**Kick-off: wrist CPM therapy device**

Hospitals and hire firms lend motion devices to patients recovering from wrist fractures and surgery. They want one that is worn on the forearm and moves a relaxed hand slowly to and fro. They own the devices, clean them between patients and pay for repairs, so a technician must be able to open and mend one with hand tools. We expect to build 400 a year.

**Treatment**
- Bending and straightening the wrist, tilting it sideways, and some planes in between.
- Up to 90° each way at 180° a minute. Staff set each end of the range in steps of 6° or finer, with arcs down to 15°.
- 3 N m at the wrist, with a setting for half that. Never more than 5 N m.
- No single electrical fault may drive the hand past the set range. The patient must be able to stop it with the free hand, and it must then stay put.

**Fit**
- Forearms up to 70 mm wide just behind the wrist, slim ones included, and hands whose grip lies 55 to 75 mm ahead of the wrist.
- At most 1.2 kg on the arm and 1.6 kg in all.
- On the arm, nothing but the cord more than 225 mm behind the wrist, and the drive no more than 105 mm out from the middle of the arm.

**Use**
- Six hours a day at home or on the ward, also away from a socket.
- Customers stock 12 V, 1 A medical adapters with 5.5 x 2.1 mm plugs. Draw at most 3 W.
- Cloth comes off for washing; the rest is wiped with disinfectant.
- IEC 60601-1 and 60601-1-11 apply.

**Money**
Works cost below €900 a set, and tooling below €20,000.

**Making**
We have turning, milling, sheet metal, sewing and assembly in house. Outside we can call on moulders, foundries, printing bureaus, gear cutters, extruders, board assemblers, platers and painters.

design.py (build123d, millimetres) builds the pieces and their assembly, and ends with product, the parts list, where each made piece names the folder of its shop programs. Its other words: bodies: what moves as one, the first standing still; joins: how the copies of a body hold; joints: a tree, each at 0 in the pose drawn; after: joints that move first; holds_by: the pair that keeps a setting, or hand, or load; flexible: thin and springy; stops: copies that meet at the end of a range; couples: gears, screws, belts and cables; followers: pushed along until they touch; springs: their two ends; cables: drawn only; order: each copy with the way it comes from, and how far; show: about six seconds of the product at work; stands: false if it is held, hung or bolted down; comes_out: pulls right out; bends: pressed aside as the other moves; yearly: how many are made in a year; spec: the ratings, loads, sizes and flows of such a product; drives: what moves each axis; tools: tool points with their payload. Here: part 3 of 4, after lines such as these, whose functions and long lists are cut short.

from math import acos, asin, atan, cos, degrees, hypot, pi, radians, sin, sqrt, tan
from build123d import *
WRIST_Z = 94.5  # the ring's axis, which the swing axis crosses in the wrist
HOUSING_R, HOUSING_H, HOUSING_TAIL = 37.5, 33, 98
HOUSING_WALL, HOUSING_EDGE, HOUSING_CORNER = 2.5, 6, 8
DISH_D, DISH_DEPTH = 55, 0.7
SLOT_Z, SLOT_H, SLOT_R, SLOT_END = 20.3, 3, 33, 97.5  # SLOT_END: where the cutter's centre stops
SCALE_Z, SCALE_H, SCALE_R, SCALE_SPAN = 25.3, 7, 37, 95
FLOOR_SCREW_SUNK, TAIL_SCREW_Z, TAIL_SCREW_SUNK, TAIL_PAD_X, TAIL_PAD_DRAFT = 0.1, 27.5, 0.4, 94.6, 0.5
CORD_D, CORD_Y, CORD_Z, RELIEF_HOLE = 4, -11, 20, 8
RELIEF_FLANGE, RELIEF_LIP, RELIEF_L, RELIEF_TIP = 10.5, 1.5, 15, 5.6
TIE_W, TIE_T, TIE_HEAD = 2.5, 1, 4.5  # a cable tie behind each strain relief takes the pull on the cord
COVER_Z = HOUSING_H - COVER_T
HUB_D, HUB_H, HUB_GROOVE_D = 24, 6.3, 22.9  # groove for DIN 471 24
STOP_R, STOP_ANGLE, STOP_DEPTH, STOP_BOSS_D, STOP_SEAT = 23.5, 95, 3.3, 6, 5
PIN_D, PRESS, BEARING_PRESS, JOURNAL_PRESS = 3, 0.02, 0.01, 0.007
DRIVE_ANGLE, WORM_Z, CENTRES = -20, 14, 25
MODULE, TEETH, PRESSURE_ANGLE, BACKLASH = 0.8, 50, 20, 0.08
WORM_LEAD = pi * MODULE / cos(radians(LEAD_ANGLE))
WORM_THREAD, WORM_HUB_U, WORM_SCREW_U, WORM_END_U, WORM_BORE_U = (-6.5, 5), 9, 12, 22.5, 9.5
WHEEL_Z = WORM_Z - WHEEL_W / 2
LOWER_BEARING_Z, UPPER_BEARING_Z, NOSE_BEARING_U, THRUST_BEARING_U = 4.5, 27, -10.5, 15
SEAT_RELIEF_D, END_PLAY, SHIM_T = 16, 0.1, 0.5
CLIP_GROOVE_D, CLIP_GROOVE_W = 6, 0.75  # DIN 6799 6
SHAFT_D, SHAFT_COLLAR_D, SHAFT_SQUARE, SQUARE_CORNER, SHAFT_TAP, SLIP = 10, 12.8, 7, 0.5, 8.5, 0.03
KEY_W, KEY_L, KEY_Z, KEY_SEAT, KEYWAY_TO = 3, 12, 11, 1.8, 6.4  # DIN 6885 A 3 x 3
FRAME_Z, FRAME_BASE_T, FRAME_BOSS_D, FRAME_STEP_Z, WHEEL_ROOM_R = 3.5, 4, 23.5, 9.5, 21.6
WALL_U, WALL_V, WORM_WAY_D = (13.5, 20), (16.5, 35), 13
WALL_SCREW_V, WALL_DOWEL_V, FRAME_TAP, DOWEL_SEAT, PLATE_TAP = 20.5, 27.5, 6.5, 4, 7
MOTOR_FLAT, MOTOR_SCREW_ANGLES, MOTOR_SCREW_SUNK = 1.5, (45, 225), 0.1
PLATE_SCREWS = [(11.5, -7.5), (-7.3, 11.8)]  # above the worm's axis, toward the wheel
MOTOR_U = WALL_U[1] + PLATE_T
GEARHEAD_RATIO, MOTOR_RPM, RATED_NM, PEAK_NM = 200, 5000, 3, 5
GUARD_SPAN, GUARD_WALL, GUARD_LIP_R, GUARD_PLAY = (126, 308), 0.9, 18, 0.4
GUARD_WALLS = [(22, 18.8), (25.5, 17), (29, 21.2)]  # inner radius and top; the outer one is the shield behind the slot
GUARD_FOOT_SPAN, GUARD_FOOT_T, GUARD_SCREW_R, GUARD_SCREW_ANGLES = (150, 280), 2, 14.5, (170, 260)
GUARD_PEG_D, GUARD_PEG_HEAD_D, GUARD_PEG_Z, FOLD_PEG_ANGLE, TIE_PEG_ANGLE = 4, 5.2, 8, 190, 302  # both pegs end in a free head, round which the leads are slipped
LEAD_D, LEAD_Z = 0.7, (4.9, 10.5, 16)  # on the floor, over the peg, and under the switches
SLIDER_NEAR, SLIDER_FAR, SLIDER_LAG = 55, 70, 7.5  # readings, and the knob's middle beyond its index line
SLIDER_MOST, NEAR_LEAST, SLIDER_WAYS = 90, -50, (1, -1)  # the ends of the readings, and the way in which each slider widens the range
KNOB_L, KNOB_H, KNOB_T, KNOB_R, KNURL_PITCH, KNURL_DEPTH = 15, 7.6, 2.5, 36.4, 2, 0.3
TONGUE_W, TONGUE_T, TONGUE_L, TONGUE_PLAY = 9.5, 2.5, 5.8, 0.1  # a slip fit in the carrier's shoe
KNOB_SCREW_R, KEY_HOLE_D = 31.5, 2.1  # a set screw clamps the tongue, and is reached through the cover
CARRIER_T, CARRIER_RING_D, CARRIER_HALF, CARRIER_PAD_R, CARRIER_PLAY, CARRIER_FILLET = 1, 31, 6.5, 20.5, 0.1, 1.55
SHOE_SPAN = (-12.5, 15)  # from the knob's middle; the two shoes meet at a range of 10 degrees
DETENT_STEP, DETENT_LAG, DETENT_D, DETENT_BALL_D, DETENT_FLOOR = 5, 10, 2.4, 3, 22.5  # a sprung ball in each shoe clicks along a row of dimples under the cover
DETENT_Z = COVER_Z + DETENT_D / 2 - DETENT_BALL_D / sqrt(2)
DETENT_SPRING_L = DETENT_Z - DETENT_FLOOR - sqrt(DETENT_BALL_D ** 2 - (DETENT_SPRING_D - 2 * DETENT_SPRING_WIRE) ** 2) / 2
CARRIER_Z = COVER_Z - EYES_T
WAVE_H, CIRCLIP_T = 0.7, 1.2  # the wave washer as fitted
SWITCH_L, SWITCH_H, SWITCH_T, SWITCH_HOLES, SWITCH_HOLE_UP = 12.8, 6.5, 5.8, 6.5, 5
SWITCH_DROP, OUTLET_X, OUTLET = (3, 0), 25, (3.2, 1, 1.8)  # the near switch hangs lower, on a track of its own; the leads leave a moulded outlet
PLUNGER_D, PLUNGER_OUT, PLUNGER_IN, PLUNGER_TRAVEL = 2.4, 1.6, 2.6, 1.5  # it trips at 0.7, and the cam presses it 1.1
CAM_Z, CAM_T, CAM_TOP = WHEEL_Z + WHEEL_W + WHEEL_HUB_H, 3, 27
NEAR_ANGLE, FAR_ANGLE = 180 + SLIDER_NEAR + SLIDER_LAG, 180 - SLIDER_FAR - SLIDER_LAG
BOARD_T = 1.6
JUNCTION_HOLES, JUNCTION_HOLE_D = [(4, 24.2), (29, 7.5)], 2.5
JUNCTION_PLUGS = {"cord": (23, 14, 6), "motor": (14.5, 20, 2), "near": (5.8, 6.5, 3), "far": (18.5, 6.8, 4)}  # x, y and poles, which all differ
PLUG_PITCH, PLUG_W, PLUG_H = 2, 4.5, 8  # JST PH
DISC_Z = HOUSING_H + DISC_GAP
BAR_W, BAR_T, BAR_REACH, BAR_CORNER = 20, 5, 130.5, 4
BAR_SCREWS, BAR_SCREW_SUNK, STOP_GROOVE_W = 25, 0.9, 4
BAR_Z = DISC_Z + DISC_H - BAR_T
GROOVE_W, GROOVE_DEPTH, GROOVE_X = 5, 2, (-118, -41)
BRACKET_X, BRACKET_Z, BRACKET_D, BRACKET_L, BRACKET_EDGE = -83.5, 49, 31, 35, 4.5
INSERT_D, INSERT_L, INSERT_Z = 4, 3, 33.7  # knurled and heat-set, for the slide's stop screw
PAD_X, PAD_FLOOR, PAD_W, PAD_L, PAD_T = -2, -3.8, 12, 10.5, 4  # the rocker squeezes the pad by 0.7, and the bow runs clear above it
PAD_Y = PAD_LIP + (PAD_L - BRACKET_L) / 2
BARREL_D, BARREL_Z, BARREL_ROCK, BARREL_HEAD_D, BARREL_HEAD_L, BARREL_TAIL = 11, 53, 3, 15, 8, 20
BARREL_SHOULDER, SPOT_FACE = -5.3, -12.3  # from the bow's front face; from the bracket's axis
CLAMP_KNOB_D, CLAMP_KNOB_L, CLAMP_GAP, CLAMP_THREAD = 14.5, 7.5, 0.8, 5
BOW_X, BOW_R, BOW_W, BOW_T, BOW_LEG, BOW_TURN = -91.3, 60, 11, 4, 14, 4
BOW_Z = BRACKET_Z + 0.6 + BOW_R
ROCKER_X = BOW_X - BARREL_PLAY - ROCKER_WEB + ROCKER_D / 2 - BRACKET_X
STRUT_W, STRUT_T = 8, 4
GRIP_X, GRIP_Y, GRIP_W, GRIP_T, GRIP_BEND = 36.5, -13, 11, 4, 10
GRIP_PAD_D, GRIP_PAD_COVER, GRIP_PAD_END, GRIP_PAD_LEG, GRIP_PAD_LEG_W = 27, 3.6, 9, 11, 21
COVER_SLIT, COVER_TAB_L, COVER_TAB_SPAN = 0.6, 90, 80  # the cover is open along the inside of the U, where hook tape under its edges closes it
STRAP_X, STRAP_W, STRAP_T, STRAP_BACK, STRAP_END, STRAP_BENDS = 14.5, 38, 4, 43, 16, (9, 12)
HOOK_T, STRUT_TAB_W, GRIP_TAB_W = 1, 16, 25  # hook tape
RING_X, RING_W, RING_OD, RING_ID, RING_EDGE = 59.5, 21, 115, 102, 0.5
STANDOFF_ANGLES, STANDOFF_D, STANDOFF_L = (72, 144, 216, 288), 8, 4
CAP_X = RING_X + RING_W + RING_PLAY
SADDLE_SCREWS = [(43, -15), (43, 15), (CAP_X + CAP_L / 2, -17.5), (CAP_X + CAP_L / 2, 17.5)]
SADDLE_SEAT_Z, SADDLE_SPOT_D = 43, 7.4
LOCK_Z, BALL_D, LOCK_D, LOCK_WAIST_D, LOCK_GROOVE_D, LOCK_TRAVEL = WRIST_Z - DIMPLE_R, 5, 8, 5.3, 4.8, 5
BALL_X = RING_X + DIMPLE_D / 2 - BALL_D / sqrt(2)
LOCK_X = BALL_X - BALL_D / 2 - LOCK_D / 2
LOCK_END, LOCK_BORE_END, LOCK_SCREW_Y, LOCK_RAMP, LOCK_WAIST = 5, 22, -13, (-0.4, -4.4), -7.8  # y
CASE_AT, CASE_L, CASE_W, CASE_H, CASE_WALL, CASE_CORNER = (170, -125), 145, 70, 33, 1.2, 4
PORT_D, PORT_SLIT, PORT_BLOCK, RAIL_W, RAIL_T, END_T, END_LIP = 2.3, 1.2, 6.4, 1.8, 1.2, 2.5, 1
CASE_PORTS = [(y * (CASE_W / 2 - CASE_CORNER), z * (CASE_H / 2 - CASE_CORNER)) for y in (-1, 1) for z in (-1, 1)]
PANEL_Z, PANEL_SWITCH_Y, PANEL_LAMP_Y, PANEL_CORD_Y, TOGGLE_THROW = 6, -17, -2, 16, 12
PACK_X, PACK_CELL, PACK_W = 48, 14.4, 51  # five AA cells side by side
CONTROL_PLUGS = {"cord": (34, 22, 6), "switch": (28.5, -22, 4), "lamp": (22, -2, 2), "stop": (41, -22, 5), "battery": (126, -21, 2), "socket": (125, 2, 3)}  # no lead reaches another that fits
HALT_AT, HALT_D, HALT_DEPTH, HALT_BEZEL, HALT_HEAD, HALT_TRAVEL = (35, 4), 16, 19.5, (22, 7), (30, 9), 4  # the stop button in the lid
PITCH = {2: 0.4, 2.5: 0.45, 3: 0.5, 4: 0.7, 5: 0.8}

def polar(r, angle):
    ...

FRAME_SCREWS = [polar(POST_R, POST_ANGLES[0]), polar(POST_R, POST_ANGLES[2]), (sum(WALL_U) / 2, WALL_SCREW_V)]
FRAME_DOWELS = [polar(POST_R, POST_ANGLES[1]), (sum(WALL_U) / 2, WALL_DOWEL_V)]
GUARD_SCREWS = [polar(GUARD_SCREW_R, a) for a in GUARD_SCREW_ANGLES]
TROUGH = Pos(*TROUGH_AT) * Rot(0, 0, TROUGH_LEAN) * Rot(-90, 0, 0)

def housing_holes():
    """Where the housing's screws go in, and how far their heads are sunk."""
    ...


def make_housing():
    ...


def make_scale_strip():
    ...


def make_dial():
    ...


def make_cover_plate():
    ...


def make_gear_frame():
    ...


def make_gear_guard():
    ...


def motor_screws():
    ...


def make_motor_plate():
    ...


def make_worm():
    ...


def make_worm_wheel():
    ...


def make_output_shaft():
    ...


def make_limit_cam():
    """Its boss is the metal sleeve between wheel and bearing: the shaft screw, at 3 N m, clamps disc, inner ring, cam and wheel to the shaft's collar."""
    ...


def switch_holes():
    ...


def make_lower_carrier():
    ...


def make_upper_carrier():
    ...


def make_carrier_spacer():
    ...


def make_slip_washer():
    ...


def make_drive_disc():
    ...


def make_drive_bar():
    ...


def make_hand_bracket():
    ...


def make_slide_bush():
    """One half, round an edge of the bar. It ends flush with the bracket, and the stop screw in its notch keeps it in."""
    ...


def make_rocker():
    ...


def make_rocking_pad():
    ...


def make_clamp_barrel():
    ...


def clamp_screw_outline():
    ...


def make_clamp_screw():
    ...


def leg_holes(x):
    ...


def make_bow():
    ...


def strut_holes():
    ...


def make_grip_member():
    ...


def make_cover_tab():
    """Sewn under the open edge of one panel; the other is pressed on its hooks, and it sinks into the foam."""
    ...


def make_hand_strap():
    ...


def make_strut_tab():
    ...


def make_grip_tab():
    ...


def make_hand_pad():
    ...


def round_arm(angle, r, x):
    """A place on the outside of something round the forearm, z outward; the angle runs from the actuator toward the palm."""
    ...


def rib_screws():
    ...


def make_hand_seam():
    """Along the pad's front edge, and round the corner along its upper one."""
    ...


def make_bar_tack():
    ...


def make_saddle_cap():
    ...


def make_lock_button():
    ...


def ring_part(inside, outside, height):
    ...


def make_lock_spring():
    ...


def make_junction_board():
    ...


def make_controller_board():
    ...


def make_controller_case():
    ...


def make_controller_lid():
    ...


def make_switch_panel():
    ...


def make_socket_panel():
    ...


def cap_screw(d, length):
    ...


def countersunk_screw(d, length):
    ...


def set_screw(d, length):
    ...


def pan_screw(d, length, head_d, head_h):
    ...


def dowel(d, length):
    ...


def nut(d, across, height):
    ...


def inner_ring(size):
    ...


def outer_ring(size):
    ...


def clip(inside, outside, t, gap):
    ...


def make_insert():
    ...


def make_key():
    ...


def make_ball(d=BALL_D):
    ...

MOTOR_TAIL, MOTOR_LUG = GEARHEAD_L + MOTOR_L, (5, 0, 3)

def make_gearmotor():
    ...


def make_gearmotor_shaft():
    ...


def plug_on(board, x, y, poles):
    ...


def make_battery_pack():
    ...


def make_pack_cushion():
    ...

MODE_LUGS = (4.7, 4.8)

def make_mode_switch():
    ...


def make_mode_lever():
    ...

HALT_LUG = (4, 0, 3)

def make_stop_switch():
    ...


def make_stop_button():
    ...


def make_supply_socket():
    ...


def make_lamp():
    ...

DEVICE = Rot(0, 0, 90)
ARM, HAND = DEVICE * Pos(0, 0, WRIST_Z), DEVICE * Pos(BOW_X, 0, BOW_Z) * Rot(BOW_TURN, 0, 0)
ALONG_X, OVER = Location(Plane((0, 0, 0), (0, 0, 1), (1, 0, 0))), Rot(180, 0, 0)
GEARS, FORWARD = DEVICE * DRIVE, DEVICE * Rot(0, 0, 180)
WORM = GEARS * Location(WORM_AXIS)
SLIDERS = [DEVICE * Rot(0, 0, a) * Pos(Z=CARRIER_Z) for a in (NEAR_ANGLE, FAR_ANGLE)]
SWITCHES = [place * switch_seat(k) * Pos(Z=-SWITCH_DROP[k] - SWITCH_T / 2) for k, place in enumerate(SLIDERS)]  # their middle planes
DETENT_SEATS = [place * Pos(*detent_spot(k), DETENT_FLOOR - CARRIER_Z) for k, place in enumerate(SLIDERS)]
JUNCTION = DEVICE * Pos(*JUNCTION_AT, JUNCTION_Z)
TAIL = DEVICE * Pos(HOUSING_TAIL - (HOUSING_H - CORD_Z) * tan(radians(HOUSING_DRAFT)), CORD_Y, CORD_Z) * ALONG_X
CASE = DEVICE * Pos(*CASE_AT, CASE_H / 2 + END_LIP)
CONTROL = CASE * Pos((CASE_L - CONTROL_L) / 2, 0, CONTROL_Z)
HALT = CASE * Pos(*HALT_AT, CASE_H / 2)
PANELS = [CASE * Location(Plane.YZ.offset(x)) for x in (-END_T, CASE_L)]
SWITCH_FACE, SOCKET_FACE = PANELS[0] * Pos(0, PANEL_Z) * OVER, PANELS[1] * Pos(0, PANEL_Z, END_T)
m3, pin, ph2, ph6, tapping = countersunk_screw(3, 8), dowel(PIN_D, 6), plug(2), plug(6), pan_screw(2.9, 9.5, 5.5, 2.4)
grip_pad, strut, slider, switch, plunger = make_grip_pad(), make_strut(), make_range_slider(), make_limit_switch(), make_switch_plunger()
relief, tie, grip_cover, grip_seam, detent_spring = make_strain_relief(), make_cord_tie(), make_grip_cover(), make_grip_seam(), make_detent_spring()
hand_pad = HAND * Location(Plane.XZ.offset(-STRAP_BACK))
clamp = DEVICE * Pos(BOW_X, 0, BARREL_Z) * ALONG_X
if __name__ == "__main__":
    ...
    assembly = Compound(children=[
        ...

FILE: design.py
        DEVICE * Pos(CAP_X, 0, HOUSING_H) * make_saddle_cap(),  # Saddle cap-1
        *[DEVICE * Pos(x, y, SADDLE_SEAT_Z) * cap_screw(4, 16) for x, y in SADDLE_SCREWS],  # Saddle screw
        DEVICE * Pos(LOCK_X, 0, LOCK_Z) * Rot(-90, 0, 0) * make_lock_button(),  # Lock button-1
        DEVICE * Pos(LOCK_X, LOCK_END, LOCK_Z) * Rot(-90, 0, 0) * make_lock_spring(),  # Lock spring-1
        DEVICE * Pos(BALL_X, 0, LOCK_Z) * make_ball(),  # Lock ball-1
        DEVICE * Pos(LOCK_X, LOCK_SCREW_Y, HOUSING_H + 0.5) * OVER * set_screw(3, 4),  # Lock screw-1
        DEVICE * make_housing(),  # Housing-1
        DEVICE * Pos(0, 0, SCALE_Z) * make_scale_strip(),  # Scale strip-1
        DEVICE * Pos(0, 0, DISH_DEPTH) * OVER * make_dial(),  # Dial-1
        DEVICE * Pos(0, 0, COVER_Z) * make_cover_plate(),  # Cover plate-1
        *[DEVICE * place * Pos(Z=-sunk) * countersunk_screw(3, 6) for place, sunk in housing_holes()[:2]],  # Housing screw
        DEVICE * Pos(HOUSING_TAIL - TAIL_SCREW_SUNK, 0, TAIL_SCREW_Z) * ALONG_X * m3,  # Tail screw-1
        *[GEARS * Pos(u, v, HOUSING_H) * m3 for u, v in FRAME_SCREWS],  # Frame screw
        *[GEARS * Pos(u, v, COVER_Z - DOWEL_SEAT) * pin for u, v in FRAME_DOWELS],  # Frame dowel
        DEVICE * Pos(STOP_R, 0, HOUSING_H - STOP_SEAT) * dowel(PIN_D, 8),  # Stop pin-1
        GEARS * make_gear_frame(),  # Gear frame-1
        GEARS * make_gear_guard(),  # Gear guard-1
        *[GEARS * Pos(u, v, FRAME_Z + FRAME_BASE_T + GUARD_FOOT_T) * countersunk_screw(2, 6) for u, v in GUARD_SCREWS],  # Guard screw
        *[DEVICE * Pos(Z=z) * outer_ring("6800") for z in (LOWER_BEARING_Z, UPPER_BEARING_Z)],  # Shaft bearing outer
        *[DEVICE * Pos(Z=z) * inner_ring("6800") for z in (LOWER_BEARING_Z, UPPER_BEARING_Z)],  # Shaft bearing inner
        WORM * Pos(Z=THRUST_BEARING_U) * outer_ring("688"),  # Thrust bearing outer-1
        WORM * Pos(Z=THRUST_BEARING_U) * inner_ring("688"),  # Thrust bearing inner-1
        WORM * Pos(Z=NOSE_BEARING_U) * outer_ring("683"),  # Nose bearing outer-1
        WORM * Pos(Z=NOSE_BEARING_U) * inner_ring("683"),  # Nose bearing inner-1
        WORM * make_worm(),  # Worm-1
        WORM * Pos(Z=WALL_U[1]) * ring_part(8, 10.4, SHIM_T),  # Shim-1
        WORM * Pos(Z=WALL_U[1] + SHIM_T) * clip(CLIP_GROOVE_D, 12, 0.7, 5),  # Worm clip-1
        WORM * Pos(MOTOR_FLAT + 4, 0, WORM_SCREW_U) * Rot(0, 90, 0) * set_screw(3, 4),  # Worm screw-1
        WORM * Pos(Z=WALL_U[1]) * make_motor_plate(),  # Motor plate-1
        *[WORM * Pos(x, y, MOTOR_U) * cap_screw(2.5, 10) for x, y in PLATE_SCREWS],  # Plate screw
        WORM * Pos(Z=MOTOR_U) * make_gearmotor(),  # Gearmotor-1
        WORM * Pos(Z=MOTOR_U) * make_gearmotor_shaft(),  # Gearmotor shaft-1
        *[WORM * Pos(x, y, WALL_U[1] + MOTOR_SCREW_SUNK) * OVER * countersunk_screw(2, 8) for x, y in motor_screws()],  # Motor screw
        FORWARD * Pos(Z=LOWER_BEARING_Z) * make_output_shaft(),  # Output shaft-1
        FORWARD * Pos(SHAFT_D / 2 - KEY_SEAT, 0, KEY_Z + KEY_L / 2) * ALONG_X * make_key(),  # Key-1
        FORWARD * Pos(Z=WHEEL_Z) * make_worm_wheel(),  # Worm wheel-1
        FORWARD * Pos(Z=CAM_Z) * make_limit_cam(),  # Limit cam-1
        SLIDERS[0] * make_lower_carrier(),  # Lower carrier-1
        SLIDERS[1] * make_upper_carrier(),  # Upper carrier-1
        DEVICE * Pos(Z=CARRIER_Z + CARRIER_T) * make_carrier_spacer(),  # Carrier spacer-1
        *[place * Location(Plane((KNOB_R, 0, SLOT_Z - CARRIER_Z), (0, way, 0), (1, 0, 0))) * slider for place, way in zip(SLIDERS, SLIDER_WAYS)],  # Range slider
        *[place * detent_spring for place in DETENT_SEATS],  # Detent spring
        *[place * Pos(Z=DETENT_Z - DETENT_FLOOR) * make_ball(DETENT_BALL_D) for place in DETENT_SEATS],  # Detent ball
        *[place * Pos(KNOB_SCREW_R, 0, SLOT_Z - CARRIER_Z + TONGUE_T / 2 + 6) * set_screw(2, 6) for place in SLIDERS],  # Knob screw
        *[place * Rot(turn, 0, 0) * Pos(Z=SWITCH_T / 2) * switch for place, turn in zip(SWITCHES, (180, 0))],  # Limit switch
        *[place * Pos(CARRIER_PAD_R) * Rot(0, -90, 0) * plunger for place in SWITCHES],  # Switch plunger
        *[place * Pos(x, y, -SWITCH_T / 2) * OVER * pan_screw(2, 8, 4, 1.6) for place in SWITCHES for x, y in switch_holes()],  # Switch screw
        DEVICE * Pos(Z=CARRIER_Z - WAVE_H) * ring_part(HUB_D + 0.4, 30, WAVE_H),  # Wave washer-1
        DEVICE * Pos(Z=CARRIER_Z - WAVE_H - CIRCLIP_T) * clip(HUB_GROOVE_D, 29, CIRCLIP_T, 3),  # Circlip-1
        JUNCTION * make_junction_board(),  # Junction board-1
        *[JUNCTION * Pos(x, y, BOARD_T) * pan_screw(2.2, 6.5, 4, 1.6) for x, y in JUNCTION_HOLES],  # Board screw
        *[board * Pos(x, y, BOARD_T) * ph6 for board, plugs in ((JUNCTION, JUNCTION_PLUGS), (CONTROL, CONTROL_PLUGS)) for x, y, n in plugs.values() if n == 6],  # Cord plug
        *[board * Pos(x, y, BOARD_T) * ph2 for board, plugs in ((JUNCTION, JUNCTION_PLUGS), (CONTROL, CONTROL_PLUGS)) for x, y, n in plugs.values() if n == 2],  # Lead plug
        plug_on(JUNCTION, *JUNCTION_PLUGS["near"]),  # Limit plug-1
        plug_on(JUNCTION, *JUNCTION_PLUGS["far"]),  # Far plug-1
        *[place * relief for place in (TAIL, SWITCH_FACE * Pos(PANEL_CORD_Y))],  # Strain relief
        *[place * Pos(Z=-HOUSING_WALL - RELIEF_LIP) * tie for place in (TAIL, SWITCH_FACE * Pos(PANEL_CORD_Y))],  # Cord tie
        DEVICE * Pos(Z=HOUSING_H) * make_slip_washer(),  # Slip washer-1
        DEVICE * Pos(Z=DISC_Z) * make_drive_disc(),  # Drive disc-1
        DEVICE * Pos(Z=BAR_Z) * make_drive_bar(),  # Drive bar-1
        *[DEVICE * Pos(x * BAR_SCREWS / 2, 0, DISC_Z + BAR_SCREW_SUNK) * OVER * countersunk_screw(4, 8) for x in (-1, 1)],  # Bar screw
        DEVICE * Pos(Z=BAR_Z + BAR_T) * countersunk_screw(4, 12),  # Shaft screw-1
        DEVICE * Pos(BRACKET_X, 0, BRACKET_Z) * make_hand_bracket(),  # Hand bracket-1
        DEVICE * Pos(BRACKET_X, 0, INSERT_Z) * OVER * make_insert(),  # Insert-1
        DEVICE * Pos(BRACKET_X, 0, INSERT_Z) * OVER * set_screw(3, 6),  # Slide stop screw-1
        *[DEVICE * Pos(BRACKET_X, 0, BRACKET_Z) * Rot(0, 0, a) * make_slide_bush() for a in (0, 180)],  # Slide bush

        DEVICE * Pos(BRACKET_X + PAD_X, PAD_Y, BRACKET_Z + PAD_FLOOR) * make_rocking_pad(),  # Rocking pad-1
        DEVICE * Pos(BRACKET_X + ROCKER_X, 0, BARREL_Z) * make_rocker(),  # Rocker-1
        clamp * make_clamp_barrel(),  # Clamp barrel-1
        clamp * make_clamp_screw(),  # Clamp screw-1
        HAND * make_bow(),  # Bow-1
        *[HAND * place * Pos(Z=-BOW_T - STRUT_T / 2) * strut for place in leg_holes(0)],  # Strut
        HAND * Pos(GRIP_X) * make_grip_member(),  # Grip member-1
        *[HAND * place * m3 for x, _ in strut_holes() for place in leg_holes(x)],  # Strut screw
        *[HAND * Pos(GRIP_X) * Rot(0, a, 0) * grip_pad for a in (0, 180)],  # Grip pad
        *[HAND * Pos(GRIP_X) * Rot(0, a, 0) * grip_cover for a in (0, 180)],  # Grip cover
        HAND * Pos(GRIP_X, GRIP_Y, COVER_TAB_L / 2) * Rot(0, 90, 0) * Rot(-90, 0, 0) * make_cover_tab(),  # Cover tab-1
        *[HAND * Pos(GRIP_X) * Rot(0, a, 0) * grip_seam for a in (0, 180)],  # Grip seam
        HAND * Pos(STRAP_X) * make_hand_strap(),  # Hand strap-1
        HAND * Pos(STRAP_X) * make_strut_tab(),  # Strut tab-1
        HAND * Pos(GRIP_X - GRIP_TAB_W / 2) * make_grip_tab(),  # Grip tab-1
        hand_pad * make_hand_pad(),  # Hand pad-1
        hand_pad * make_hand_seam(),  # Hand seam-1
        hand_pad * make_bar_tack(),  # Bar tack-1
        CASE * make_controller_case(),  # Controller case-1
        CASE * OVER * make_controller_lid(),  # Controller lid-1
        HALT * make_stop_switch(),  # Stop switch-1
        HALT * make_stop_button(),  # Stop button-1
        HALT * Pos(Z=-CASE_WALL - 4) * nut(HALT_D, 19, 4),  # Stop nut-1
        PANELS[0] * make_switch_panel(),  # Switch panel-1
        PANELS[1] * make_socket_panel(),  # Socket panel-1
        *[face * Pos(y, way * (z - PANEL_Z)) * tapping for face, way in ((SWITCH_FACE, -1), (SOCKET_FACE, 1)) for y, z in CASE_PORTS],  # Case screw
        CONTROL * make_controller_board(),  # Controller board-1
        plug_on(CONTROL, *CONTROL_PLUGS["switch"]),  # Switch plug-1
        plug_on(CONTROL, *CONTROL_PLUGS["stop"]),  # Stop plug-1
        plug_on(CONTROL, *CONTROL_PLUGS["socket"]),  # Inlet plug-1
        CONTROL * Pos(PACK_X, 0, BOARD_T) * make_battery_pack(),  # Battery pack-1
        CONTROL * Pos(PACK_X + 2.5 * PACK_CELL, 0, BOARD_T + PACK_CELL) * make_pack_cushion(),  # Pack cushion-1
        SWITCH_FACE * Pos(PANEL_SWITCH_Y) * make_mode_switch(),  # Mode switch-1
        SWITCH_FACE * Pos(PANEL_SWITCH_Y, 0, 3) * make_mode_lever(),  # Mode lever-1
        SWITCH_FACE * Pos(PANEL_SWITCH_Y) * nut(6, 10, 3.2),  # Switch nut-1
        SWITCH_FACE * Pos(PANEL_LAMP_Y, 0, -END_T - 1) * make_lamp(),  # Lamp-1
        SOCKET_FACE * Pos(PANEL_CORD_Y) * make_supply_socket(),  # Supply socket-1
        SOCKET_FACE * Pos(PANEL_CORD_Y, 0, -END_T - 4) * nut(8, 13, 4),  # Socket nut-1
    ])


def made(name, material, finish, **more):
    return {name: {"folder": name.lower().replace(" ", "_"), "material": material, "finish": finish, **more}}


def copies(*names):
    """("Pin", 2) stands for Pin-1 and Pin-2, "Pin" for Pin-1."""
    return [f"{name}-{k + 1}" for name, count in (n if isinstance(n, tuple) else (n, 1) for n in names) for k in range(count)]


def at(place, *point):
    return [round(v, 3) for v in (place * Pos(*point)).position]


def way(place, *direction):
    return [round(a - b, 4) for a, b in zip((place * Pos(*direction)).position, place.position)]


def thread(male, d, pitch, start, end):
    return {"male": male, "d": d, "pitch": pitch, "from": list(start), "to": list(end)}


ALUMINIUM, SATIN, WHITE, CLOTH, STRAP_CLOTH, YARN = "aluminium 6061-T6", "anodised aluminium", "#f4f4f2 plastic", "#9b9c9e fabric", "#808184 fabric", "#b0b0b0 fabric"
GEARMOTOR = "DC motor with planetary gearhead, 22 mm, 6 V, 5000 rpm, 200:1, 0.3 N m, 0.3 A"
LIMIT_SWITCH = "sealed subminiature microswitch 12.8 x 6.5 x 5.8, changeover, three moulded-in leads, pin plunger with 1.5 of travel, 1 A 30 V"
STOP_SWITCH = "emergency stop switch 16 mm, latching, twist to release, one positive-opening NC contact, 2 A 30 V"
MODE_SWITCH = "miniature toggle switch DPDT on-off-on, 3 A 30 V, M6 x 0.75 bush"
HOOK_TAPE = "#b9b9bc fabric"
SEAM = {"bought": "polyester overlock thread", "material": "fabric", "finish": YARN}
ELBOW, FINGERS, KNUCKLES, PALM = way(DEVICE, 1, 0, 0), way(DEVICE, -1, 0, 0), way(DEVICE, 0, 1, 0), way(DEVICE, 0, -1, 0)
ABOVE, BELOW, WORM_TAIL, WORM_NOSE = [0, 0, 1], [0, 0, -1], way(GEARS, 1, 0, 0), way(GEARS, -1, 0, 0)
NEAR_RANGE, FAR_RANGE = [NEAR_LEAST - SLIDER_NEAR, SLIDER_MOST - SLIDER_NEAR], [SLIDER_FAR - SLIDER_MOST, NEAR_ANGLE - FAR_ANGLE + 2 * SHOE_SPAN[0]]
DETENT_LIFT = DETENT_Z + DETENT_BALL_D / 2 - COVER_Z
SLIDE_RANGE = [GROOVE_X[0] + 1.5 - BRACKET_X, GROOVE_X[1] - 1.5 - BRACKET_X]
BOW_RANGE, ROCK, BALL_TRAVEL = 180 - 2 * BOW_TURN, 5, (LOCK_D - LOCK_WAIST_D) / 2
JUNCTION_HEADERS = copies("Cord plug", "Lead plug", "Limit plug", "Far plug")
CONTROL_HEADERS = ["Cord plug-2", "Lead plug-2", "Lead plug-3", *copies("Switch plug", "Stop plug", "Inlet plug")]
UNLOCKED = {"lock button": LOCK_TRAVEL, "lock ball": -BALL_TRAVEL}


def put(names, source=None, travel=30, **more):
    return {"put": names, **({"from": source, "travel": travel} if source else {}), **more}


def outward(angle):
    return way(DEVICE * round_arm(angle, 0, 0), 0, 0, 1)


def point(body, place, spot, heading):
    return [body, at(place, *spot), way(place, *Vector(heading).normalized())]


def into_plug(body, board, plugs, name, pole=0):
    x, y, _ = plugs[name]
    return point(body, board, (x + pole * PLUG_PITCH, y, BOARD_T + PLUG_H), (0, 0, -1))


def round_shaft(r, angle, z, heading=(0, 1, 0)):
    return point("actuator", DEVICE * Rot(0, 0, angle), (r, 0, z), heading)


def wire(finish, *points, d=0.8):
    return {"d": d, "finish": f"{finish} plastic", "through": list(points)}


def motor_wire(colour, pole):
    side = 2 * pole
    return wire(colour, point("actuator", WORM, (side * MOTOR_LUG[0], 0, MOTOR_U + MOTOR_TAIL + MOTOR_LUG[2]), (0, 0, 1)),
                point("actuator", WORM, (9 + side, 2, MOTOR_U + MOTOR_TAIL + 7), (1, 0.3, 0)),
                point("actuator", WORM, (13.5, 2 + pole * 2, MOTOR_U + MOTOR_TAIL - 2), (0, 0, -1)),
                point("actuator", WORM, (13, 7 + pole * 2, MOTOR_U + 30), (0, 0.4, -1)), into_plug("actuator", JUNCTION, JUNCTION_PLUGS, "motor", pole))


def lane_r(lane, pole):
    return (GUARD_WALLS[lane][0] + GUARD_WALL + GUARD_WALLS[lane + 1][0]) / 2 + pole * LEAD_D


def turn_back(r, angle, high, low, way):
    """A half loop down from one level of a lane to another; way is that of the upper run."""
    tip = angle + way * degrees((high - low) / 2 / r)
    return round_shaft(r, angle, high, (0, way, 0)), round_shaft(r, tip, (high + low) / 2, (0, 0, -1)), round_shaft(r, angle, low, (0, -way, 0))


def out_of_switch(body, place, way, pole):
    return point(body, place, (OUTLET_X + pole * LEAD_D, way * (SWITCH_L / 2 + OUTLET[1]), 0), (0, way, 0))


def out_of_guard(r, y):
    return (round_shaft(r, GUARD_SPAN[1] + DRIVE_ANGLE, LEAD_Z[0]), point("actuator", DEVICE, (20, y, 7), (1, 0, 0.4)), point("actuator", DEVICE, (30, y + 1, 18), (0.6, 0.2, 1)))


def near_wire(colour, pole):
    """It doubles back in the outer lane, in a loop that rolls half as far as the slider goes."""
    r, (floor, _, top) = lane_r(1, pole), LEAD_Z
    return wire(colour, out_of_switch("near slider", SWITCHES[0], -1, pole), *[round_shaft(r, a, top, (0, -1, 0)) for a in (208, 190)], *turn_back(r, 174, top, floor, -1),
                *[round_shaft(r, a, floor) for a in (200, 230, 260)], *out_of_guard(r, -28.5 - pole * LEAD_D),
                point("actuator", JUNCTION, (1, 3 - pole * LEAD_D, 15 + pole), (1, 0.4, 0.2)), into_plug("actuator", JUNCTION, JUNCTION_PLUGS, "near", pole), d=LEAD_D)


def far_wire(colour, pole):
    """It lies in the inner lane in an S: the upper loop rolls with the slider, and the lower one is hooked over the peg."""
    r, (floor, middle, top) = lane_r(0, pole), LEAD_Z
    return wire(colour, out_of_switch("far slider", SWITCHES[1], 1, pole), *[round_shaft(r, a, top) for a in (142, 170)], *turn_back(r, 192, top, middle, 1),
                *turn_back(r, FOLD_PEG_ANGLE + DRIVE_ANGLE, middle, floor, -1), *[round_shaft(r, a, floor) for a in (200, 230, 260)], *out_of_guard(r, -25.5 - pole * LEAD_D),
                point("actuator", JUNCTION, (9, 7 - pole * LEAD_D, 18 + pole), (1, 0, 0)), into_plug("actuator", JUNCTION, JUNCTION_PLUGS, "far", pole + (0.5 if pole > 0 else -0.5)), d=LEAD_D)


def panel_wire(colour, face, spot, name, pole):
    return wire(colour, point("cuff", face, spot, (0, 0, -1)), into_plug("cuff", CONTROL, CONTROL_PLUGS, name, pole))


def stop_wire(colour, pole):
    """Long enough for the lid to lie beside the case."""
    return wire(colour, point("cuff", HALT, (2 * pole * HALT_LUG[0], 0, -HALT_DEPTH + 1), (0, -1, 0)), point("cuff", CASE, (30 + 2 * pole, -10, 6), (-1, -0.3, 0.5)),
                point("cuff", CASE, (19 + 2 * pole, -10, 10), (0, -1, 0)), point("cuff", CASE, (30, -24 - 2 * pole, 12), (1, 0, 0)), into_plug("cuff", CONTROL, CONTROL_PLUGS, "stop", 4 * pole))


def mode_lug(throw, row):
    return PANEL_SWITCH_Y + throw * MODE_LUGS[0], row * MODE_LUGS[1] / 2, -END_T - 13.5


def battery_wire(colour, pole):
    return wire(colour, point("cuff", CONTROL, (PACK_X + 5 * PACK_CELL, -21 + 6 * pole, BOARD_T + PACK_CELL / 2), (1, 0, 1)), into_plug("cuff", CONTROL, CONTROL_PLUGS, "battery", pole))


CORD_END = SWITCH_FACE * Pos(PANEL_CORD_Y)
CORD = {"d": CORD_D, "finish": "dark grey rubber", "through": [
    point("actuator", JUNCTION, (*JUNCTION_PLUGS["cord"][:2], BOARD_T + PLUG_H), (0.1, 0, 1)), point("actuator", DEVICE, (72, -13, 25), (1, 0.1, 0)),
    point("actuator", TAIL, (0, 0, -HOUSING_WALL - RELIEF_LIP - TIE_W), (0, 0, 1)), point("actuator", TAIL, (0, 0, RELIEF_L), (0, 0, 1)),
    *[point("cuff", DEVICE, (x, y, CORD_D / 2 + 0.5), heading) for x, y, heading in ((200, -16, (1, 0, 0)), (250, -46, (0, -1, 0)), (190, -72, (-1, 0, 0)), (105, -110, (0, -1, 0)))],
    point("cuff", CORD_END, (0, 0, RELIEF_L), (0, 0, -1)), point("cuff", CORD_END, (0, 0, -END_T - RELIEF_LIP - TIE_W), (0, 0, -1)),
    point("cuff", CONTROL, (*CONTROL_PLUGS["cord"][:2], BOARD_T + PLUG_H), (0.1, 0, -1))]}
PAIR, CHANGEOVER = (("red", -0.5), ("black", 0.5)), (("black", -1), ("red", 0), ("blue", 1))

product = {
    "name": "Forearm-worn wrist CPM therapy device",
    "yearly": 400,
    "pieces": {
        **made("Index ring", ALUMINIUM, SATIN),
        **made("Symbol band", "PET", WHITE, flexible=True),
        **made("Forearm shell", "aluminium 5052-H32", "#ececee paint"),
        # Liner, cuffs, hand pad and hand strap are foam faced with loop cloth; the other straps, the tabs and the tapes are hook tape
        **made("Liner tape", "fabric", HOOK_TAPE),
        **made("Cuff tape", "fabric", HOOK_TAPE),
        **made("Sizing pad", "foam", "#808184 rubber"),
        **made("Liner", "fabric", STRAP_CLOTH),
        **made("Wrist splint", "PA12", WHITE),
        **made("Splint pad", "foam", "#808184 rubber"),
        **made("Splint tape", "fabric", HOOK_TAPE),
        **made("Wrist cuff", "fabric", CLOTH),
        **made("Wrist strap", "fabric", STRAP_CLOTH),
        **made("Forearm cuff", "fabric", CLOTH),
        **made("Forearm strap", "fabric", CLOTH),
        **made("Rear strap", "fabric", STRAP_CLOTH),
        **made("Saddle", ALUMINIUM, SATIN),
        **made("Saddle cap", ALUMINIUM, SATIN),
        **made("Lock button", "stainless steel 420", "stainless steel"),
        **made("Lock spring", "stainless steel 304", "stainless steel"),
        **made("Housing", "PC-ABS", WHITE),
        **made("Gear guard", "PA12", "black plastic"),
        **made("Scale strip", "PET", WHITE, flexible=True),
        **made("Dial", "PET", WHITE),
        **made("Cover plate", ALUMINIUM, "#f4f4f2 paint"),
        **made("Gear frame", ALUMINIUM, "aluminium"),
        **made("Motor plate", ALUMINIUM, "aluminium"),
        **made("Worm", "alloy steel 42CrMo4", "steel"),
        **made("Worm wheel", "phosphor bronze", "bronze"),
        **made("Output shaft", "stainless steel 303", "stainless steel"),
        **made("Limit cam", ALUMINIUM, SATIN),
        **made("Lower carrier", ALUMINIUM, SATIN),
        **made("Upper carrier", ALUMINIUM, SATIN),
        **made("Carrier spacer", "stainless steel 304", "stainless steel"),
        **made("Range slider", ALUMINIUM, SATIN),
        **made("Detent spring", "stainless steel 304", "stainless steel"),
        **made("Junction board", "FR4", "green"),
        **made("Slip washer", "PTFE", WHITE),
        **made("Drive disc", ALUMINIUM, SATIN),
        **made("Drive bar", ALUMINIUM, SATIN),
        **made("Hand bracket", "acetal (POM)", WHITE),
        **made("Slide bush", "PTFE", WHITE),
        **made("Rocking pad", "silicone", "#e6e6e4 rubber"),
        **made("Rocker", "aluminium 7075-T6", SATIN),
        **made("Clamp barrel", ALUMINIUM, SATIN, threads=[thread(False, CLAMP_THREAD, PITCH[5], (0, 0, BARREL_SHOULDER - BARREL_HEAD_L), (0, 0, -0.4))]),
        **made("Clamp screw", "stainless steel 303", "stainless steel", threads=[thread(True, CLAMP_THREAD, PITCH[5], (0, 0, 0), (0, 0, clamp_screw_outline()[2][1]))]),
        **made("Bow", "aluminium 7075-T6", SATIN),
        **made("Strut", ALUMINIUM, SATIN),
        **made("Grip member", "aluminium 6063-T6", SATIN),
        **made("Grip pad", "foam", "black rubber"),
        **made("Grip cover", "fabric", "#a9a9a9 fabric"),
        **made("Cover tab", "fabric", HOOK_TAPE),
        **made("Hand strap", "fabric", STRAP_CLOTH),
        **made("Strut tab", "fabric", HOOK_TAPE),
        **made("Grip tab", "fabric", HOOK_TAPE),
        **made("Hand pad", "fabric", STRAP_CLOTH),
        **made("Controller case", "aluminium 6063-T6", "#f4f4f2 paint"),
        **made("Controller lid", "aluminium 6063-T6", "#f4f4f2 paint"),
        **made("Switch panel", "ABS", "#8c8d90 plastic"),
        **made("Socket panel", "ABS", "#8c8d90 plastic"),
        **made("Controller board", "FR4", "green"),
        "Wrist seam": SEAM, "Forearm seam": SEAM, "Strap seam": SEAM, "Closing seam": SEAM, "Hand seam": SEAM, "Grip seam": SEAM, "Bar tack": SEAM,
        "Standoff": {"bought": "spacer sleeve 4.3 x 8 x 4", "material": ALUMINIUM, "finish": "aluminium"},
        "Shell nut": {"bought": "CLINCH M4"},
        "Ring screw": {"bought": "ISO10642 M4x14 with thread lock"},
        "Saddle screw": {"bought": "ISO4762 M4x16 with thread lock"},
        "Splint screw": {"bought": "TAPPING 2.9x9.5"},
        "Lock ball": {"bought": "BALL 5"},
        "Detent ball": {"bought": "BALL 3"},
        "Lock screw": {"bought": "ISO4026 M3x4 with thread lock"},
        "Insert": {"bought": "INSERT M3x3"},
        "Housing screw": {"bought": "ISO10642 M3x6"},
        "Tail screw": {"bought": "ISO10642 M3x8"},
        "Frame screw": {"bought": "ISO10642 M3x8 with thread lock"},
        "Strut screw": {"bought": "ISO10642 M3x8 with thread lock"},
        "Frame dowel": {"bought": "ISO2338 3x6"},
        "Stop pin": {"bought": "ISO2338 3x8"},
        "Shaft bearing outer": {"bought": "BEARING 6800"}, "Shaft bearing inner": {"bought": "BEARING 6800"},
        "Thrust bearing outer": {"bought": "BEARING 688"}, "Thrust bearing inner": {"bought": "BEARING 688"},
        "Nose bearing outer": {"bought": "BEARING 683"}, "Nose bearing inner": {"bought": "BEARING 683"},
        "Shim": {"bought": "shim washer 8 x 10.4 x 0.5", "material": "steel", "finish": "steel"},
        "Worm clip": {"bought": "DIN6799 6"},
        "Worm screw": {"bought": "ISO4026 M3x4 with thread lock"},
        "Plate screw": {"bought": "ISO4762 M2.5x10 with thread lock"},
        "Motor screw": {"bought": "ISO10642 M2x8 with thread lock"},
        "Gearmotor": {"bought": GEARMOTOR, "finish": "steel", "grams": 72, "threads": [thread(False, 2, PITCH[2], (x, y, 0), (x, y, 5)) for x, y in motor_screws()]},
        "Gearmotor shaft": {"bought": GEARMOTOR, "finish": "steel", "material": "steel", "grams": 2},
        "Key": {"bought": "parallel key DIN 6885 A 3 x 3 x 12", "material": "steel", "finish": "steel"},
        "Limit switch": {"bought": LIMIT_SWITCH, "finish": "black plastic", "grams": 0.6},
        "Switch plunger": {"bought": LIMIT_SWITCH, "finish": "red plastic", "grams": 0.05},
        "Switch screw": {"bought": "ISO7045 M2x8"},
        "Knob screw": {"bought": "ISO4026 M2x6 with thread lock"},
        "Guard screw": {"bought": "ISO10642 M2x6 with thread lock"},
        "Wave washer": {"bought": "wave spring washer 24.4 x 30 x 0.25, free height 2, 30 N", "material": "spring steel", "finish": "blackened steel", "grams": 0.5, "flexible": True},
        "Circlip": {"bought": "circlip DIN 471 24 x 1.2", "material": "spring steel", "finish": "blackened steel", "flexible": True},
        "Board screw": {"bought": "TAPPING 2.2x6.5"},
        "Cord plug": {"bought": "JST PH connector, 6 poles, 2 A, header and plug", "finish": WHITE, "grams": 0.7},
        "Stop plug": {"bought": "JST PH connector, 5 poles, 2 A, header and plug", "finish": WHITE, "grams": 0.6},
        **{name: {"bought": "JST PH connector, 4 poles, 2 A, header and plug", "finish": WHITE, "grams": 0.5} for name in ("Switch plug", "Far plug")},
        **{name: {"bought": "JST PH connector, 3 poles, 2 A, header and plug", "finish": WHITE, "grams": 0.4} for name in ("Limit plug", "Inlet plug")},
        "Lead plug": {"bought": "JST PH connector, 2 poles, 2 A, header and plug", "finish": WHITE, "grams": 0.3},
        "Strain relief": {"bought": "strain relief grommet for a 4 mm cord, 8 mm hole", "material": "TPE", "finish": "black rubber"},
        "Cord tie": {"bought": "cable tie 2.5 x 100", "material": "PA6", "finish": WHITE},
        "Pack cushion": {"bought": "self-adhesive foam pad 50 x 40 x 14", "material": "foam", "finish": "black rubber"},
        "Bar screw": {"bought": "ISO10642 M4x8 with thread lock"},
        "Shaft screw": {"bought": "ISO10642 M4x12 with thread lock"},
        "Slide stop screw": {"bought": "ISO4026 M3x6 with thread lock"},
        "Case screw": {"bought": "TAPPING 2.9x9.5"},
        "Battery pack": {"bought": "NiMH battery pack 6 V 2 Ah, 5 x AA, leads with a keyed JST PH plug", "finish": "#2f6b3a plastic", "grams": 135},
        "Mode switch": {"bought": MODE_SWITCH, "finish": "steel", "grams": 5, "threads": [thread(True, 6, 0.75, (0, 0, -END_T), (0, 0, 5))]},
        "Mode lever": {"bought": MODE_SWITCH, "finish": "chrome", "grams": 0.5},
        "Switch nut": {"bought": "ISO4035 M6x0.75"},
        "Stop switch": {"bought": STOP_SWITCH, "finish": "yellow plastic", "grams": 8, "threads": [thread(True, HALT_D, 1, (0, 0, 0), (0, 0, -9))]},
        "Stop button": {"bought": STOP_SWITCH, "finish": "red plastic", "grams": 4},
        "Stop nut": {"bought": "panel nut M16 x 1", "material": "PA6", "finish": "black plastic", "threads": [thread(False, HALT_D, 1, (0, 0, 0), (0, 0, 4))]},
        "Lamp": {"bought": "LED 3", "finish": "green plastic"},
        "Supply socket": {"bought": "JACK 5.5x2.1"},
        "Socket nut": {"bought": "ISO4035 M8x1"},
    },
    "bodies": {
        "cuff": copies("Index ring"),
        "actuator": copies("Saddle", "Saddle cap", ("Saddle screw", 4), "Lock spring", "Lock screw", "Housing", "Gear guard", ("Guard screw", 2), "Scale strip", "Dial", "Cover plate",
                           ("Housing screw", 2), "Tail screw", ("Frame screw", 3), ("Frame dowel", 2), "Stop pin", "Gear frame", ("Shaft bearing outer", 2), "Thrust bearing outer",
                           "Nose bearing outer", "Motor plate", ("Plate screw", 2), "Gearmotor", ("Motor screw", 2), "Wave washer", "Circlip", "Junction board",
                           ("Board screw", 2), "Cord plug", "Lead plug", "Limit plug", "Far plug", "Strain relief", "Cord tie", "Carrier spacer", "Slip washer"),
        "button": copies("Lock button"),
        "ball": copies("Lock ball"),
        "worm": copies("Worm", "Thrust bearing inner", "Nose bearing inner", "Shim", "Worm clip", "Worm screw", "Gearmotor shaft"),
        "bar": copies("Output shaft", ("Shaft bearing inner", 2), "Key", "Worm wheel", "Limit cam", "Drive disc", "Drive bar", ("Bar screw", 2), "Shaft screw"),
        "near slider": copies("Lower carrier", "Range slider", "Knob screw", "Limit switch", ("Switch screw", 2), "Detent spring"),
        "far slider": ["Upper carrier-1", "Range slider-2", "Knob screw-2", "Limit switch-2", "Switch screw-3", "Switch screw-4", "Detent spring-2"],
        "near ball": ["Detent ball-1"],
        "far ball": ["Detent ball-2"],
        "near plunger": ["Switch plunger-1"],
        "far plunger": ["Switch plunger-2"],
        "bracket": copies("Hand bracket", ("Slide bush", 2), "Insert", "Slide stop screw", "Rocking pad"),
        "barrel": copies("Clamp barrel", "Rocker"),
        "clamp screw": copies("Clamp screw"),
        "bow": copies("Bow", ("Strut", 2), "Grip member", ("Strut screw", 4), ("Grip pad", 2), ("Grip cover", 2), "Cover tab", ("Grip seam", 2),
                      "Hand strap", "Strut tab", "Grip tab", "Hand pad", "Hand seam", "Bar tack"),
        "lever": copies("Mode lever"),
        "stop button": copies("Stop button"),
    },
    "joins": [
        ["Symbol band-1", "Index ring-1", "glue"],
        *[[c, "Forearm shell-1", "press"] for c in copies(("Shell nut", 4))],  # self-clinching
        ["Liner tape-1", "Forearm shell-1", "glue"], ["Cuff tape-1", "Forearm shell-1", "glue"], ["Splint tape-1", "Wrist splint-1", "glue"],
        # These three are hook and loop, and peel off for washing
        ["Liner-1", "Liner tape-1", "sew"], ["Forearm cuff-1", "Cuff tape-1", "sew"], ["Wrist cuff-1", "Splint tape-1", "sew"],
        ["Sizing pad-1", "Liner-1", "glue"], ["Splint pad-1", "Wrist splint-1", "glue"],  # self-adhesive, and new for each patient
        ["Wrist strap-1", "Wrist cuff-1", "sew"], ["Forearm strap-1", "Forearm cuff-1", "sew"], ["Rear strap-1", "Forearm cuff-1", "sew"],  # one end is sewn, the other closes by hook and loop
        ["Wrist seam-1", "Wrist cuff-1", "sew"],
        ["Forearm seam-1", "Forearm cuff-1", "sew"], ["Strap seam-1", "Forearm strap-1", "sew"], ["Closing seam-1", "Forearm cuff-1", "sew"],
        ["Insert-1", "Hand bracket-1", "press"],  # melted in
        ["Rocking pad-1", "Hand bracket-1", "snap"],
        *[[c, "Housing-1", "glue"] for c in copies("Scale strip", "Dial")],
        *[[c, "Gear frame-1", "press"] for c in copies(("Frame dowel", 2))],
        ["Stop pin-1", "Cover plate-1", "press"], ["Shaft bearing outer-2", "Cover plate-1", "press"],
        ["Shaft bearing inner-1", "Output shaft-1", "press"], ["Nose bearing inner-1", "Worm-1", "press"],
        ["Drive disc-1", "Output shaft-1", "press"],
        # A header and its plug are one piece; only the header is soldered
        *[[c, "Junction board-1", "solder"] for c in JUNCTION_HEADERS],
        *[[c, "Controller board-1", "solder"] for c in CONTROL_HEADERS],
        ["Strain relief-1", "Housing-1", "snap"], ["Strain relief-2", "Switch panel-1", "snap"],
        *[[c, "Grip member-1", "glue"] for c in copies(("Grip pad", 2))],
        ["Grip cover-1", "Grip cover-2", "sew"], *[[c, "Grip cover-1", "sew"] for c in copies(("Grip seam", 2), "Cover tab")],
        ["Strut tab-1", "Hand strap-1", "sew"], ["Grip tab-1", "Hand strap-1", "sew"],  # the strut's tab closes a loop round the lower strut, which takes the strap's pull
        ["Grip tab-1", "Grip cover-1", "sew"],  # hook and loop
        ["Hand pad-1", "Hand strap-1", "sew"], ["Hand seam-1", "Hand pad-1", "sew"], ["Bar tack-1", "Hand pad-1", "sew"],
        ["Battery pack-1", "Controller board-1", "glue"], ["Pack cushion-1", "Battery pack-1", "glue"],  # adhesive tape, which peels off
        ["Lamp-1", "Switch panel-1", "glue"],
    ],
    "joints": [
        {"name": "ring", "type": "hinge", "on": "cuff", "moves": "actuator", "at": at(DEVICE, RING_X + RING_W / 2, 0, WRIST_Z), "axis": ELBOW, "after": UNLOCKED, "holds_by": ["Lock ball-1", "Index ring-1"]},
        {"name": "lock button", "type": "slide", "on": "actuator", "moves": "button", "at": at(DEVICE, LOCK_X, 0, LOCK_Z), "axis": KNUCKLES, "range": [0, LOCK_TRAVEL]},
        {"name": "lock ball", "type": "slide", "on": "actuator", "moves": "ball", "at": at(DEVICE, BALL_X, 0, LOCK_Z), "axis": ELBOW, "range": [-BALL_TRAVEL, 0], "after": {"lock button": LOCK_TRAVEL}},
        {"name": "swing", "type": "hinge", "on": "actuator", "moves": "bar", "at": at(DEVICE, 0, 0, WORM_Z), "axis": ABOVE, "range": [-90, 90]},
        {"name": "worm", "type": "hinge", "on": "actuator", "moves": "worm", "at": at(WORM, 0, 0, 0), "axis": WORM_TAIL},
        {"name": "near slider", "type": "hinge", "on": "actuator", "moves": "near slider", "at": at(DEVICE, 0, 0, CARRIER_Z), "axis": ABOVE, "range": NEAR_RANGE, "holds_by": ["Detent ball-1", "Cover plate-1"]},
        {"name": "far slider", "type": "hinge", "on": "actuator", "moves": "far slider", "at": at(DEVICE, 0, 0, CARRIER_Z), "axis": ABOVE, "range": FAR_RANGE, "holds_by": ["Detent ball-2", "Cover plate-1"]},
        *[{"name": f"{side} detent", "type": "slide", "on": f"{side} slider", "moves": f"{side} ball", "at": at(place, 0, 0, DETENT_Z - DETENT_FLOOR), "axis": ABOVE, "range": [-DETENT_LIFT, 0]}
          for side, place in zip(("near", "far"), DETENT_SEATS)],
        *[{"name": f"{side} switch", "type": "slide", "on": f"{side} slider", "moves": f"{side} plunger", "at": at(place, CARRIER_PAD_R, 0, 0), "axis": way(place, 1, 0, 0), "range": [0, PLUNGER_TRAVEL]}
          for side, place in zip(("near", "far"), SWITCHES)],
        {"name": "slide", "type": "slide", "on": "bar", "moves": "bracket", "at": at(DEVICE, BRACKET_X, 0, BAR_Z + BAR_T / 2), "axis": ELBOW, "range": SLIDE_RANGE},
        {"name": "rock", "type": "hinge", "on": "bracket", "moves": "barrel", "at": at(DEVICE, BRACKET_X + ROCKER_X, 0, BARREL_Z), "axis": KNUCKLES, "range": [-ROCK, ROCK], "holds_by": ["Rocking pad-1", "Rocker-1"]},
        {"name": "clamp", "type": "screw", "on": "barrel", "moves": "clamp screw", "at": at(DEVICE, BOW_X, 0, BARREL_Z), "axis": ELBOW, "pitch": PITCH[5], "range": [-16 * 360, 0], "comes_out": True},
        {"name": "bow", "type": "hinge", "on": "barrel", "moves": "bow", "at": at(DEVICE, BOW_X + BOW_W / 2, 0, BOW_Z), "axis": ELBOW, "range": [0, BOW_RANGE], "after": {"clamp": -360}, "holds_by": ["Clamp screw-1", "Bow-1"]},
        {"name": "mode", "type": "hinge", "on": "cuff", "moves": "lever", "at": at(SWITCH_FACE, PANEL_SWITCH_Y, 0, 3), "axis": ABOVE, "range": [-TOGGLE_THROW, TOGGLE_THROW], "holds_by": ["Mode switch-1", "Mode lever-1"]},
        {"name": "stop", "type": "slide", "on": "cuff", "moves": "stop button", "at": at(HALT, 0, 0, 0), "axis": BELOW, "range": [0, HALT_TRAVEL], "holds_by": ["Stop switch-1", "Stop button-1"]},
    ],
    "stops": [
        *[{"joint": "slide", "at": end, "between": ["Slide stop screw-1", "Drive bar-1"]} for end in SLIDE_RANGE],
        *[{"joint": "lock button", "at": end, "between": ["Lock button-1", "Lock screw-1"]} for end in (0, LOCK_TRAVEL)],
        {"joint": "near slider", "at": NEAR_RANGE[0], "between": ["Limit switch-1", "Gear guard-1"]},
        {"joint": "near slider", "at": NEAR_RANGE[1], "between": ["Range slider-1", "Housing-1"]},
        {"joint": "far slider", "at": FAR_RANGE[0], "between": ["Range slider-2", "Housing-1"]},
        {"joint": "far slider", "at": FAR_RANGE[1], "between": ["Upper carrier-1", "Lower carrier-1"]},
    ],
    "couples": [{"follows": "worm", "drive": "swing", "ratio": TEETH, "between": ["Worm-1", "Worm wheel-1"]}],
    "followers": [
        *[{"joint": f"{side} switch", "between": [f"Switch plunger-{k}", "Limit cam-1"], "toward": -1} for k, side in ((1, "near"), (2, "far"))],
        *[{"joint": f"{side} detent", "between": [f"Detent ball-{k}", "Cover plate-1"], "toward": 1} for k, side in ((1, "near"), (2, "far"))],
    ],
    "bends": [["Rocking pad-1", "Rocker-1"], ["Hand strap-1", "Drive bar-1"], ["Grip tab-1", "Drive bar-1"]],  # strap and tab, in the last 25 degrees of the bow's setting
    "springs": [
        {"copy": "Lock spring-1", "from": ["button", at(DEVICE, LOCK_X, LOCK_END, LOCK_Z)], "to": ["actuator", at(DEVICE, LOCK_X, LOCK_BORE_END, LOCK_Z)]},
        *[{"copy": f"Detent spring-{k}", "from": [f"{side} slider", at(place, 0, 0, 0)], "to": [f"{side} ball", at(place, 0, 0, DETENT_SPRING_L)]}
          for k, side, place in zip((1, 2), ("near", "far"), DETENT_SEATS)],
    ],
    "drives": [{"joint": "swing", "by": ["Gearmotor-1", "Gearmotor shaft-1"], "rated": RATED_NM, "peak": PEAK_NM, "speed": MOTOR_RPM * 6 / GEARHEAD_RATIO / TEETH}],
    "tools": [{"on": "Grip pad-1", "at": at(HAND, GRIP_X, GRIP_Y + GRIP_PAD_D / 2, 0), "payload_kg": 0.5}],
    # Supply: a bought, double-insulated 12 V 1 A medical adapter (not drawn) at the socket, fused with 1 A, charges the 6 V 2 Ah pack
    # with 0.09 A. Off the mains the pack, fused with 2 A, takes over. Either feeds the 6 V 0.5 A motor rail through one step-down converter,
    # so the bridge isn't pulsed and its shunt carries the motor's current on both; a 3.3 V 50 mA rail feeds the logic and the lamp.
    # Mode switch: one pole, with both throws linked, switches the unit on; the other is closed for reversal at full load and open for half load.
    # Stop button: its normally closed contact, on two wires to its own plug, lies in the motor rail ahead of the bridge and latches open.
    # The hand is then freed by peeling off the strap's tab.
    # Motor (0.17 A at 3 N m): H-bridge and current shunt on the controller board, two cores of the cord, junction board, two wires.
    # Load limit: above the trimmer's current (0.27 A, 0.36 at most) for 0.1 s, a comparator puts the bridge to sleep and latches until the unit is switched off;
    # the processor can't override it, and the bridge's own chopping begins only at 0.48 A. The trimmer is set on each unit to 5 N m against a torque gauge,
    # run in and freshly greased, when the gears lose least; the processor reverses at 60% or 30% of that load.
    # Limit switches, three wires each to the junction board: the normally closed contact lies in one motor lead and cuts the drive beyond the limit,
    # with a diode across it for the way back; the normally open contact tells the processor to reverse, through one core of the cord.
    "cables": [
        CORD,
        *[lead(colour, pole) for lead in (motor_wire, battery_wire, stop_wire) for colour, pole in PAIR],
        *[lead(colour, pole) for lead in (near_wire, far_wire) for colour, pole in CHANGEOVER],
        *[panel_wire(colour, SWITCH_FACE, mode_lug(throw, row), "switch", pole)
          for colour, throw, row, pole in (("black", 0, 1, -1.5), ("orange", 1, 1, -0.5), ("yellow", 0, -1, 0.5), ("red", 1, -1, 1.5))],
        wire("red", *[point("cuff", SWITCH_FACE, mode_lug(throw, -1), (0, throw, throw)) for throw in (-1, 1)]),
        *[panel_wire(colour, SWITCH_FACE, (PANEL_LAMP_Y + 2.5 * pole, 0, -END_T - 5), "lamp", pole) for colour, pole in PAIR],
        *[panel_wire(colour, SOCKET_FACE, (PANEL_CORD_Y + 4 * pole, 0, -13), "socket", 2 * pole) for colour, pole in PAIR],
    ],
    "order": [
        put(["Gear frame-1"]),
        put(copies(("Frame dowel", 2)), ABOVE),
        {"group": "shaft", "steps": [put(["Output shaft-1"]), put(["Shaft bearing inner-1", "Shaft bearing outer-1"], BELOW), put(["Key-1"], FINGERS), put(["Worm wheel-1"], ABOVE)]},
        put(["@shaft"], ABOVE, 40),
        put(["Gear guard-1"], way(GEARS, *polar(1, sum(GUARD_SPAN) / 2), 0), 45),
        put(copies(("Guard screw", 2)), ABOVE),
        {"group": "worm", "steps": [
            put(["Worm-1"]), put(["Nose bearing inner-1", "Nose bearing outer-1"], WORM_NOSE), put(["Thrust bearing inner-1", "Thrust bearing outer-1"], WORM_TAIL), put(["Shim-1"], WORM_TAIL), put(["Worm clip-1"], BELOW)]},
        put(["@worm"], WORM_TAIL, 45, lead=WORM_LEAD, at=at(WORM, 0, 0, 0)),
        {"group": "motor", "steps": [put(["Gearmotor-1", "Gearmotor shaft-1"]), put(["Motor plate-1"], WORM_NOSE), put(copies(("Motor screw", 2)), WORM_NOSE)]},
        put(["@motor"], WORM_TAIL),
        put(copies(("Plate screw", 2)), WORM_TAIL, 70),
        put(["Worm screw-1"], ABOVE),  # the mesh is then packed with 1 g of synthetic worm-gear grease
        *[{"group": side, "steps": [put([carrier]), put([f"Detent spring-{k}"], ABOVE), put([f"Detent ball-{k}"], ABOVE)]}  # grease holds the ball
          for k, side, carrier in ((1, "near", "Lower carrier-1"), (2, "far", "Upper carrier-1"))],
        {"group": "cover", "steps": [
            put(["Cover plate-1"]), put(["Shaft bearing inner-2", "Shaft bearing outer-2"], BELOW), put(["Stop pin-1"], ABOVE), put(["@far"], BELOW), put(["Carrier spacer-1"], BELOW),
            put(["@near"], BELOW), put(["Wave washer-1"], BELOW), put(["Circlip-1"], BELOW),
            put(["Limit switch-2", "Switch plunger-2"], BELOW), put(["Switch screw-3", "Switch screw-4"], BELOW), put(["Limit cam-1"], BELOW),
            put(["Limit switch-1", "Switch plunger-1"], BELOW), put(["Switch screw-1", "Switch screw-2"], BELOW)]},
        put(["@cover"], ABOVE),  # the switches' leads, with their plugs on, are first laid in the guard's lanes, slipped round the pegs' heads and laced to the last peg
        put(copies(("Frame screw", 3)), ABOVE),
        put(["Slip washer-1"], ABOVE),
        {"group": "bar", "steps": [put(["Drive disc-1"]), put(["Drive bar-1"], ABOVE), put(copies(("Bar screw", 2)), BELOW)]},
        put(["@bar"], ABOVE),  # pressed on while the shaft's foot stands on an anvil through the hole in the frame, so that no ball carries the force
        put(["Shaft screw-1"], ABOVE),
        {"group": "junction", "steps": [put(["Junction board-1"]), put(JUNCTION_HEADERS, ABOVE)]},
        {"group": "housing", "steps": [
            put(["Housing-1"]), put(["@junction"], ABOVE), put(copies(("Board screw", 2)), ABOVE), put(["Strain relief-1"], ELBOW),
            put(["Cord tie-1"], in_place="tied")]},
        put(["@housing"], BELOW, 40),
        put(copies(("Housing screw", 2)), BELOW),
        put(["Tail screw-1"], ELBOW),
        put(["Dial-1"], BELOW),  # it covers the two screws; with them, the tail screw and the knobs out, the housing comes off
        put(["Scale strip-1"], FINGERS, 50),
        *[put([f"Range slider-{k + 1}"], way(place, 1, 0, 0), 15) for k, place in enumerate(SLIDERS)],
        put(copies(("Knob screw", 2)), ABOVE),
        {"group": "saddle", "steps": [put(["Saddle-1"]), put(["Lock spring-1"], PALM, 55), put(["Lock button-1"], PALM, 45), put(["Lock screw-1"], BELOW), put(["Lock ball-1"], ELBOW)]},
        put(["@saddle"], ABOVE),
        put(["Saddle screw-1", "Saddle screw-2"], ABOVE),
        put(["Index ring-1"], ELBOW, 40),
        put(["Saddle cap-1"], ELBOW),
        put(["Saddle screw-3", "Saddle screw-4"], ABOVE),

        {"group": "shell", "steps": [put(["Forearm shell-1"]), *[put([f"Shell nut-{k + 1}"], outward(a + 180), 15) for k, a in enumerate(STANDOFF_ANGLES)],
                                      put(["Wrist splint-1"], PALM, 15), *[put([f"Splint screw-{k + 1}"], way(ARM * place, 0, 0, 1), 20) for k, place in enumerate(rib_screws())],
                                      put(["Splint tape-1"], KNUCKLES), put(["Liner tape-1"], in_place="wound"), put(["Cuff tape-1"], KNUCKLES)]},
        put(["@shell"], ELBOW, 60),
        put(copies(("Standoff", 4)), FINGERS, 20),
        *[put([f"Ring screw-{k + 1}"], outward(a), 20) for k, a in enumerate(STANDOFF_ANGLES)],
        put(["Symbol band-1"], in_place="wound"),  # fed round by turning the ring; it covers the screws' heads
        {"group": "wrist", "steps": [put(["Wrist cuff-1"]), put(["Wrist seam-1"], in_place="threaded"), put(["Wrist strap-1"], outward(-60))]},
        put(["Liner-1"], ELBOW, 130),
        put(["Sizing pad-1"], ELBOW, 130),
        put(["Splint pad-1"], way(ARM * TROUGH, -1, 0, 0), 80),
        put(["@wrist"], FINGERS, 50),
        {"group": "forearm", "steps": [put(["Forearm cuff-1"]), put(["Forearm seam-1"], in_place="threaded"), put(["Forearm strap-1"], outward(-15)), put(["Strap seam-1"], in_place="threaded"),
                                        put(["Closing seam-1"], in_place="threaded"), put(["Rear strap-1"], outward(-65))]},
        put(["@forearm"], ELBOW, 90),
        {"group": "wrap", "steps": [put(["Grip cover-1"]), put(["Cover tab-1"], FINGERS), put(["Grip cover-2"], FINGERS), put(copies(("Grip seam", 2)), in_place="threaded")]},
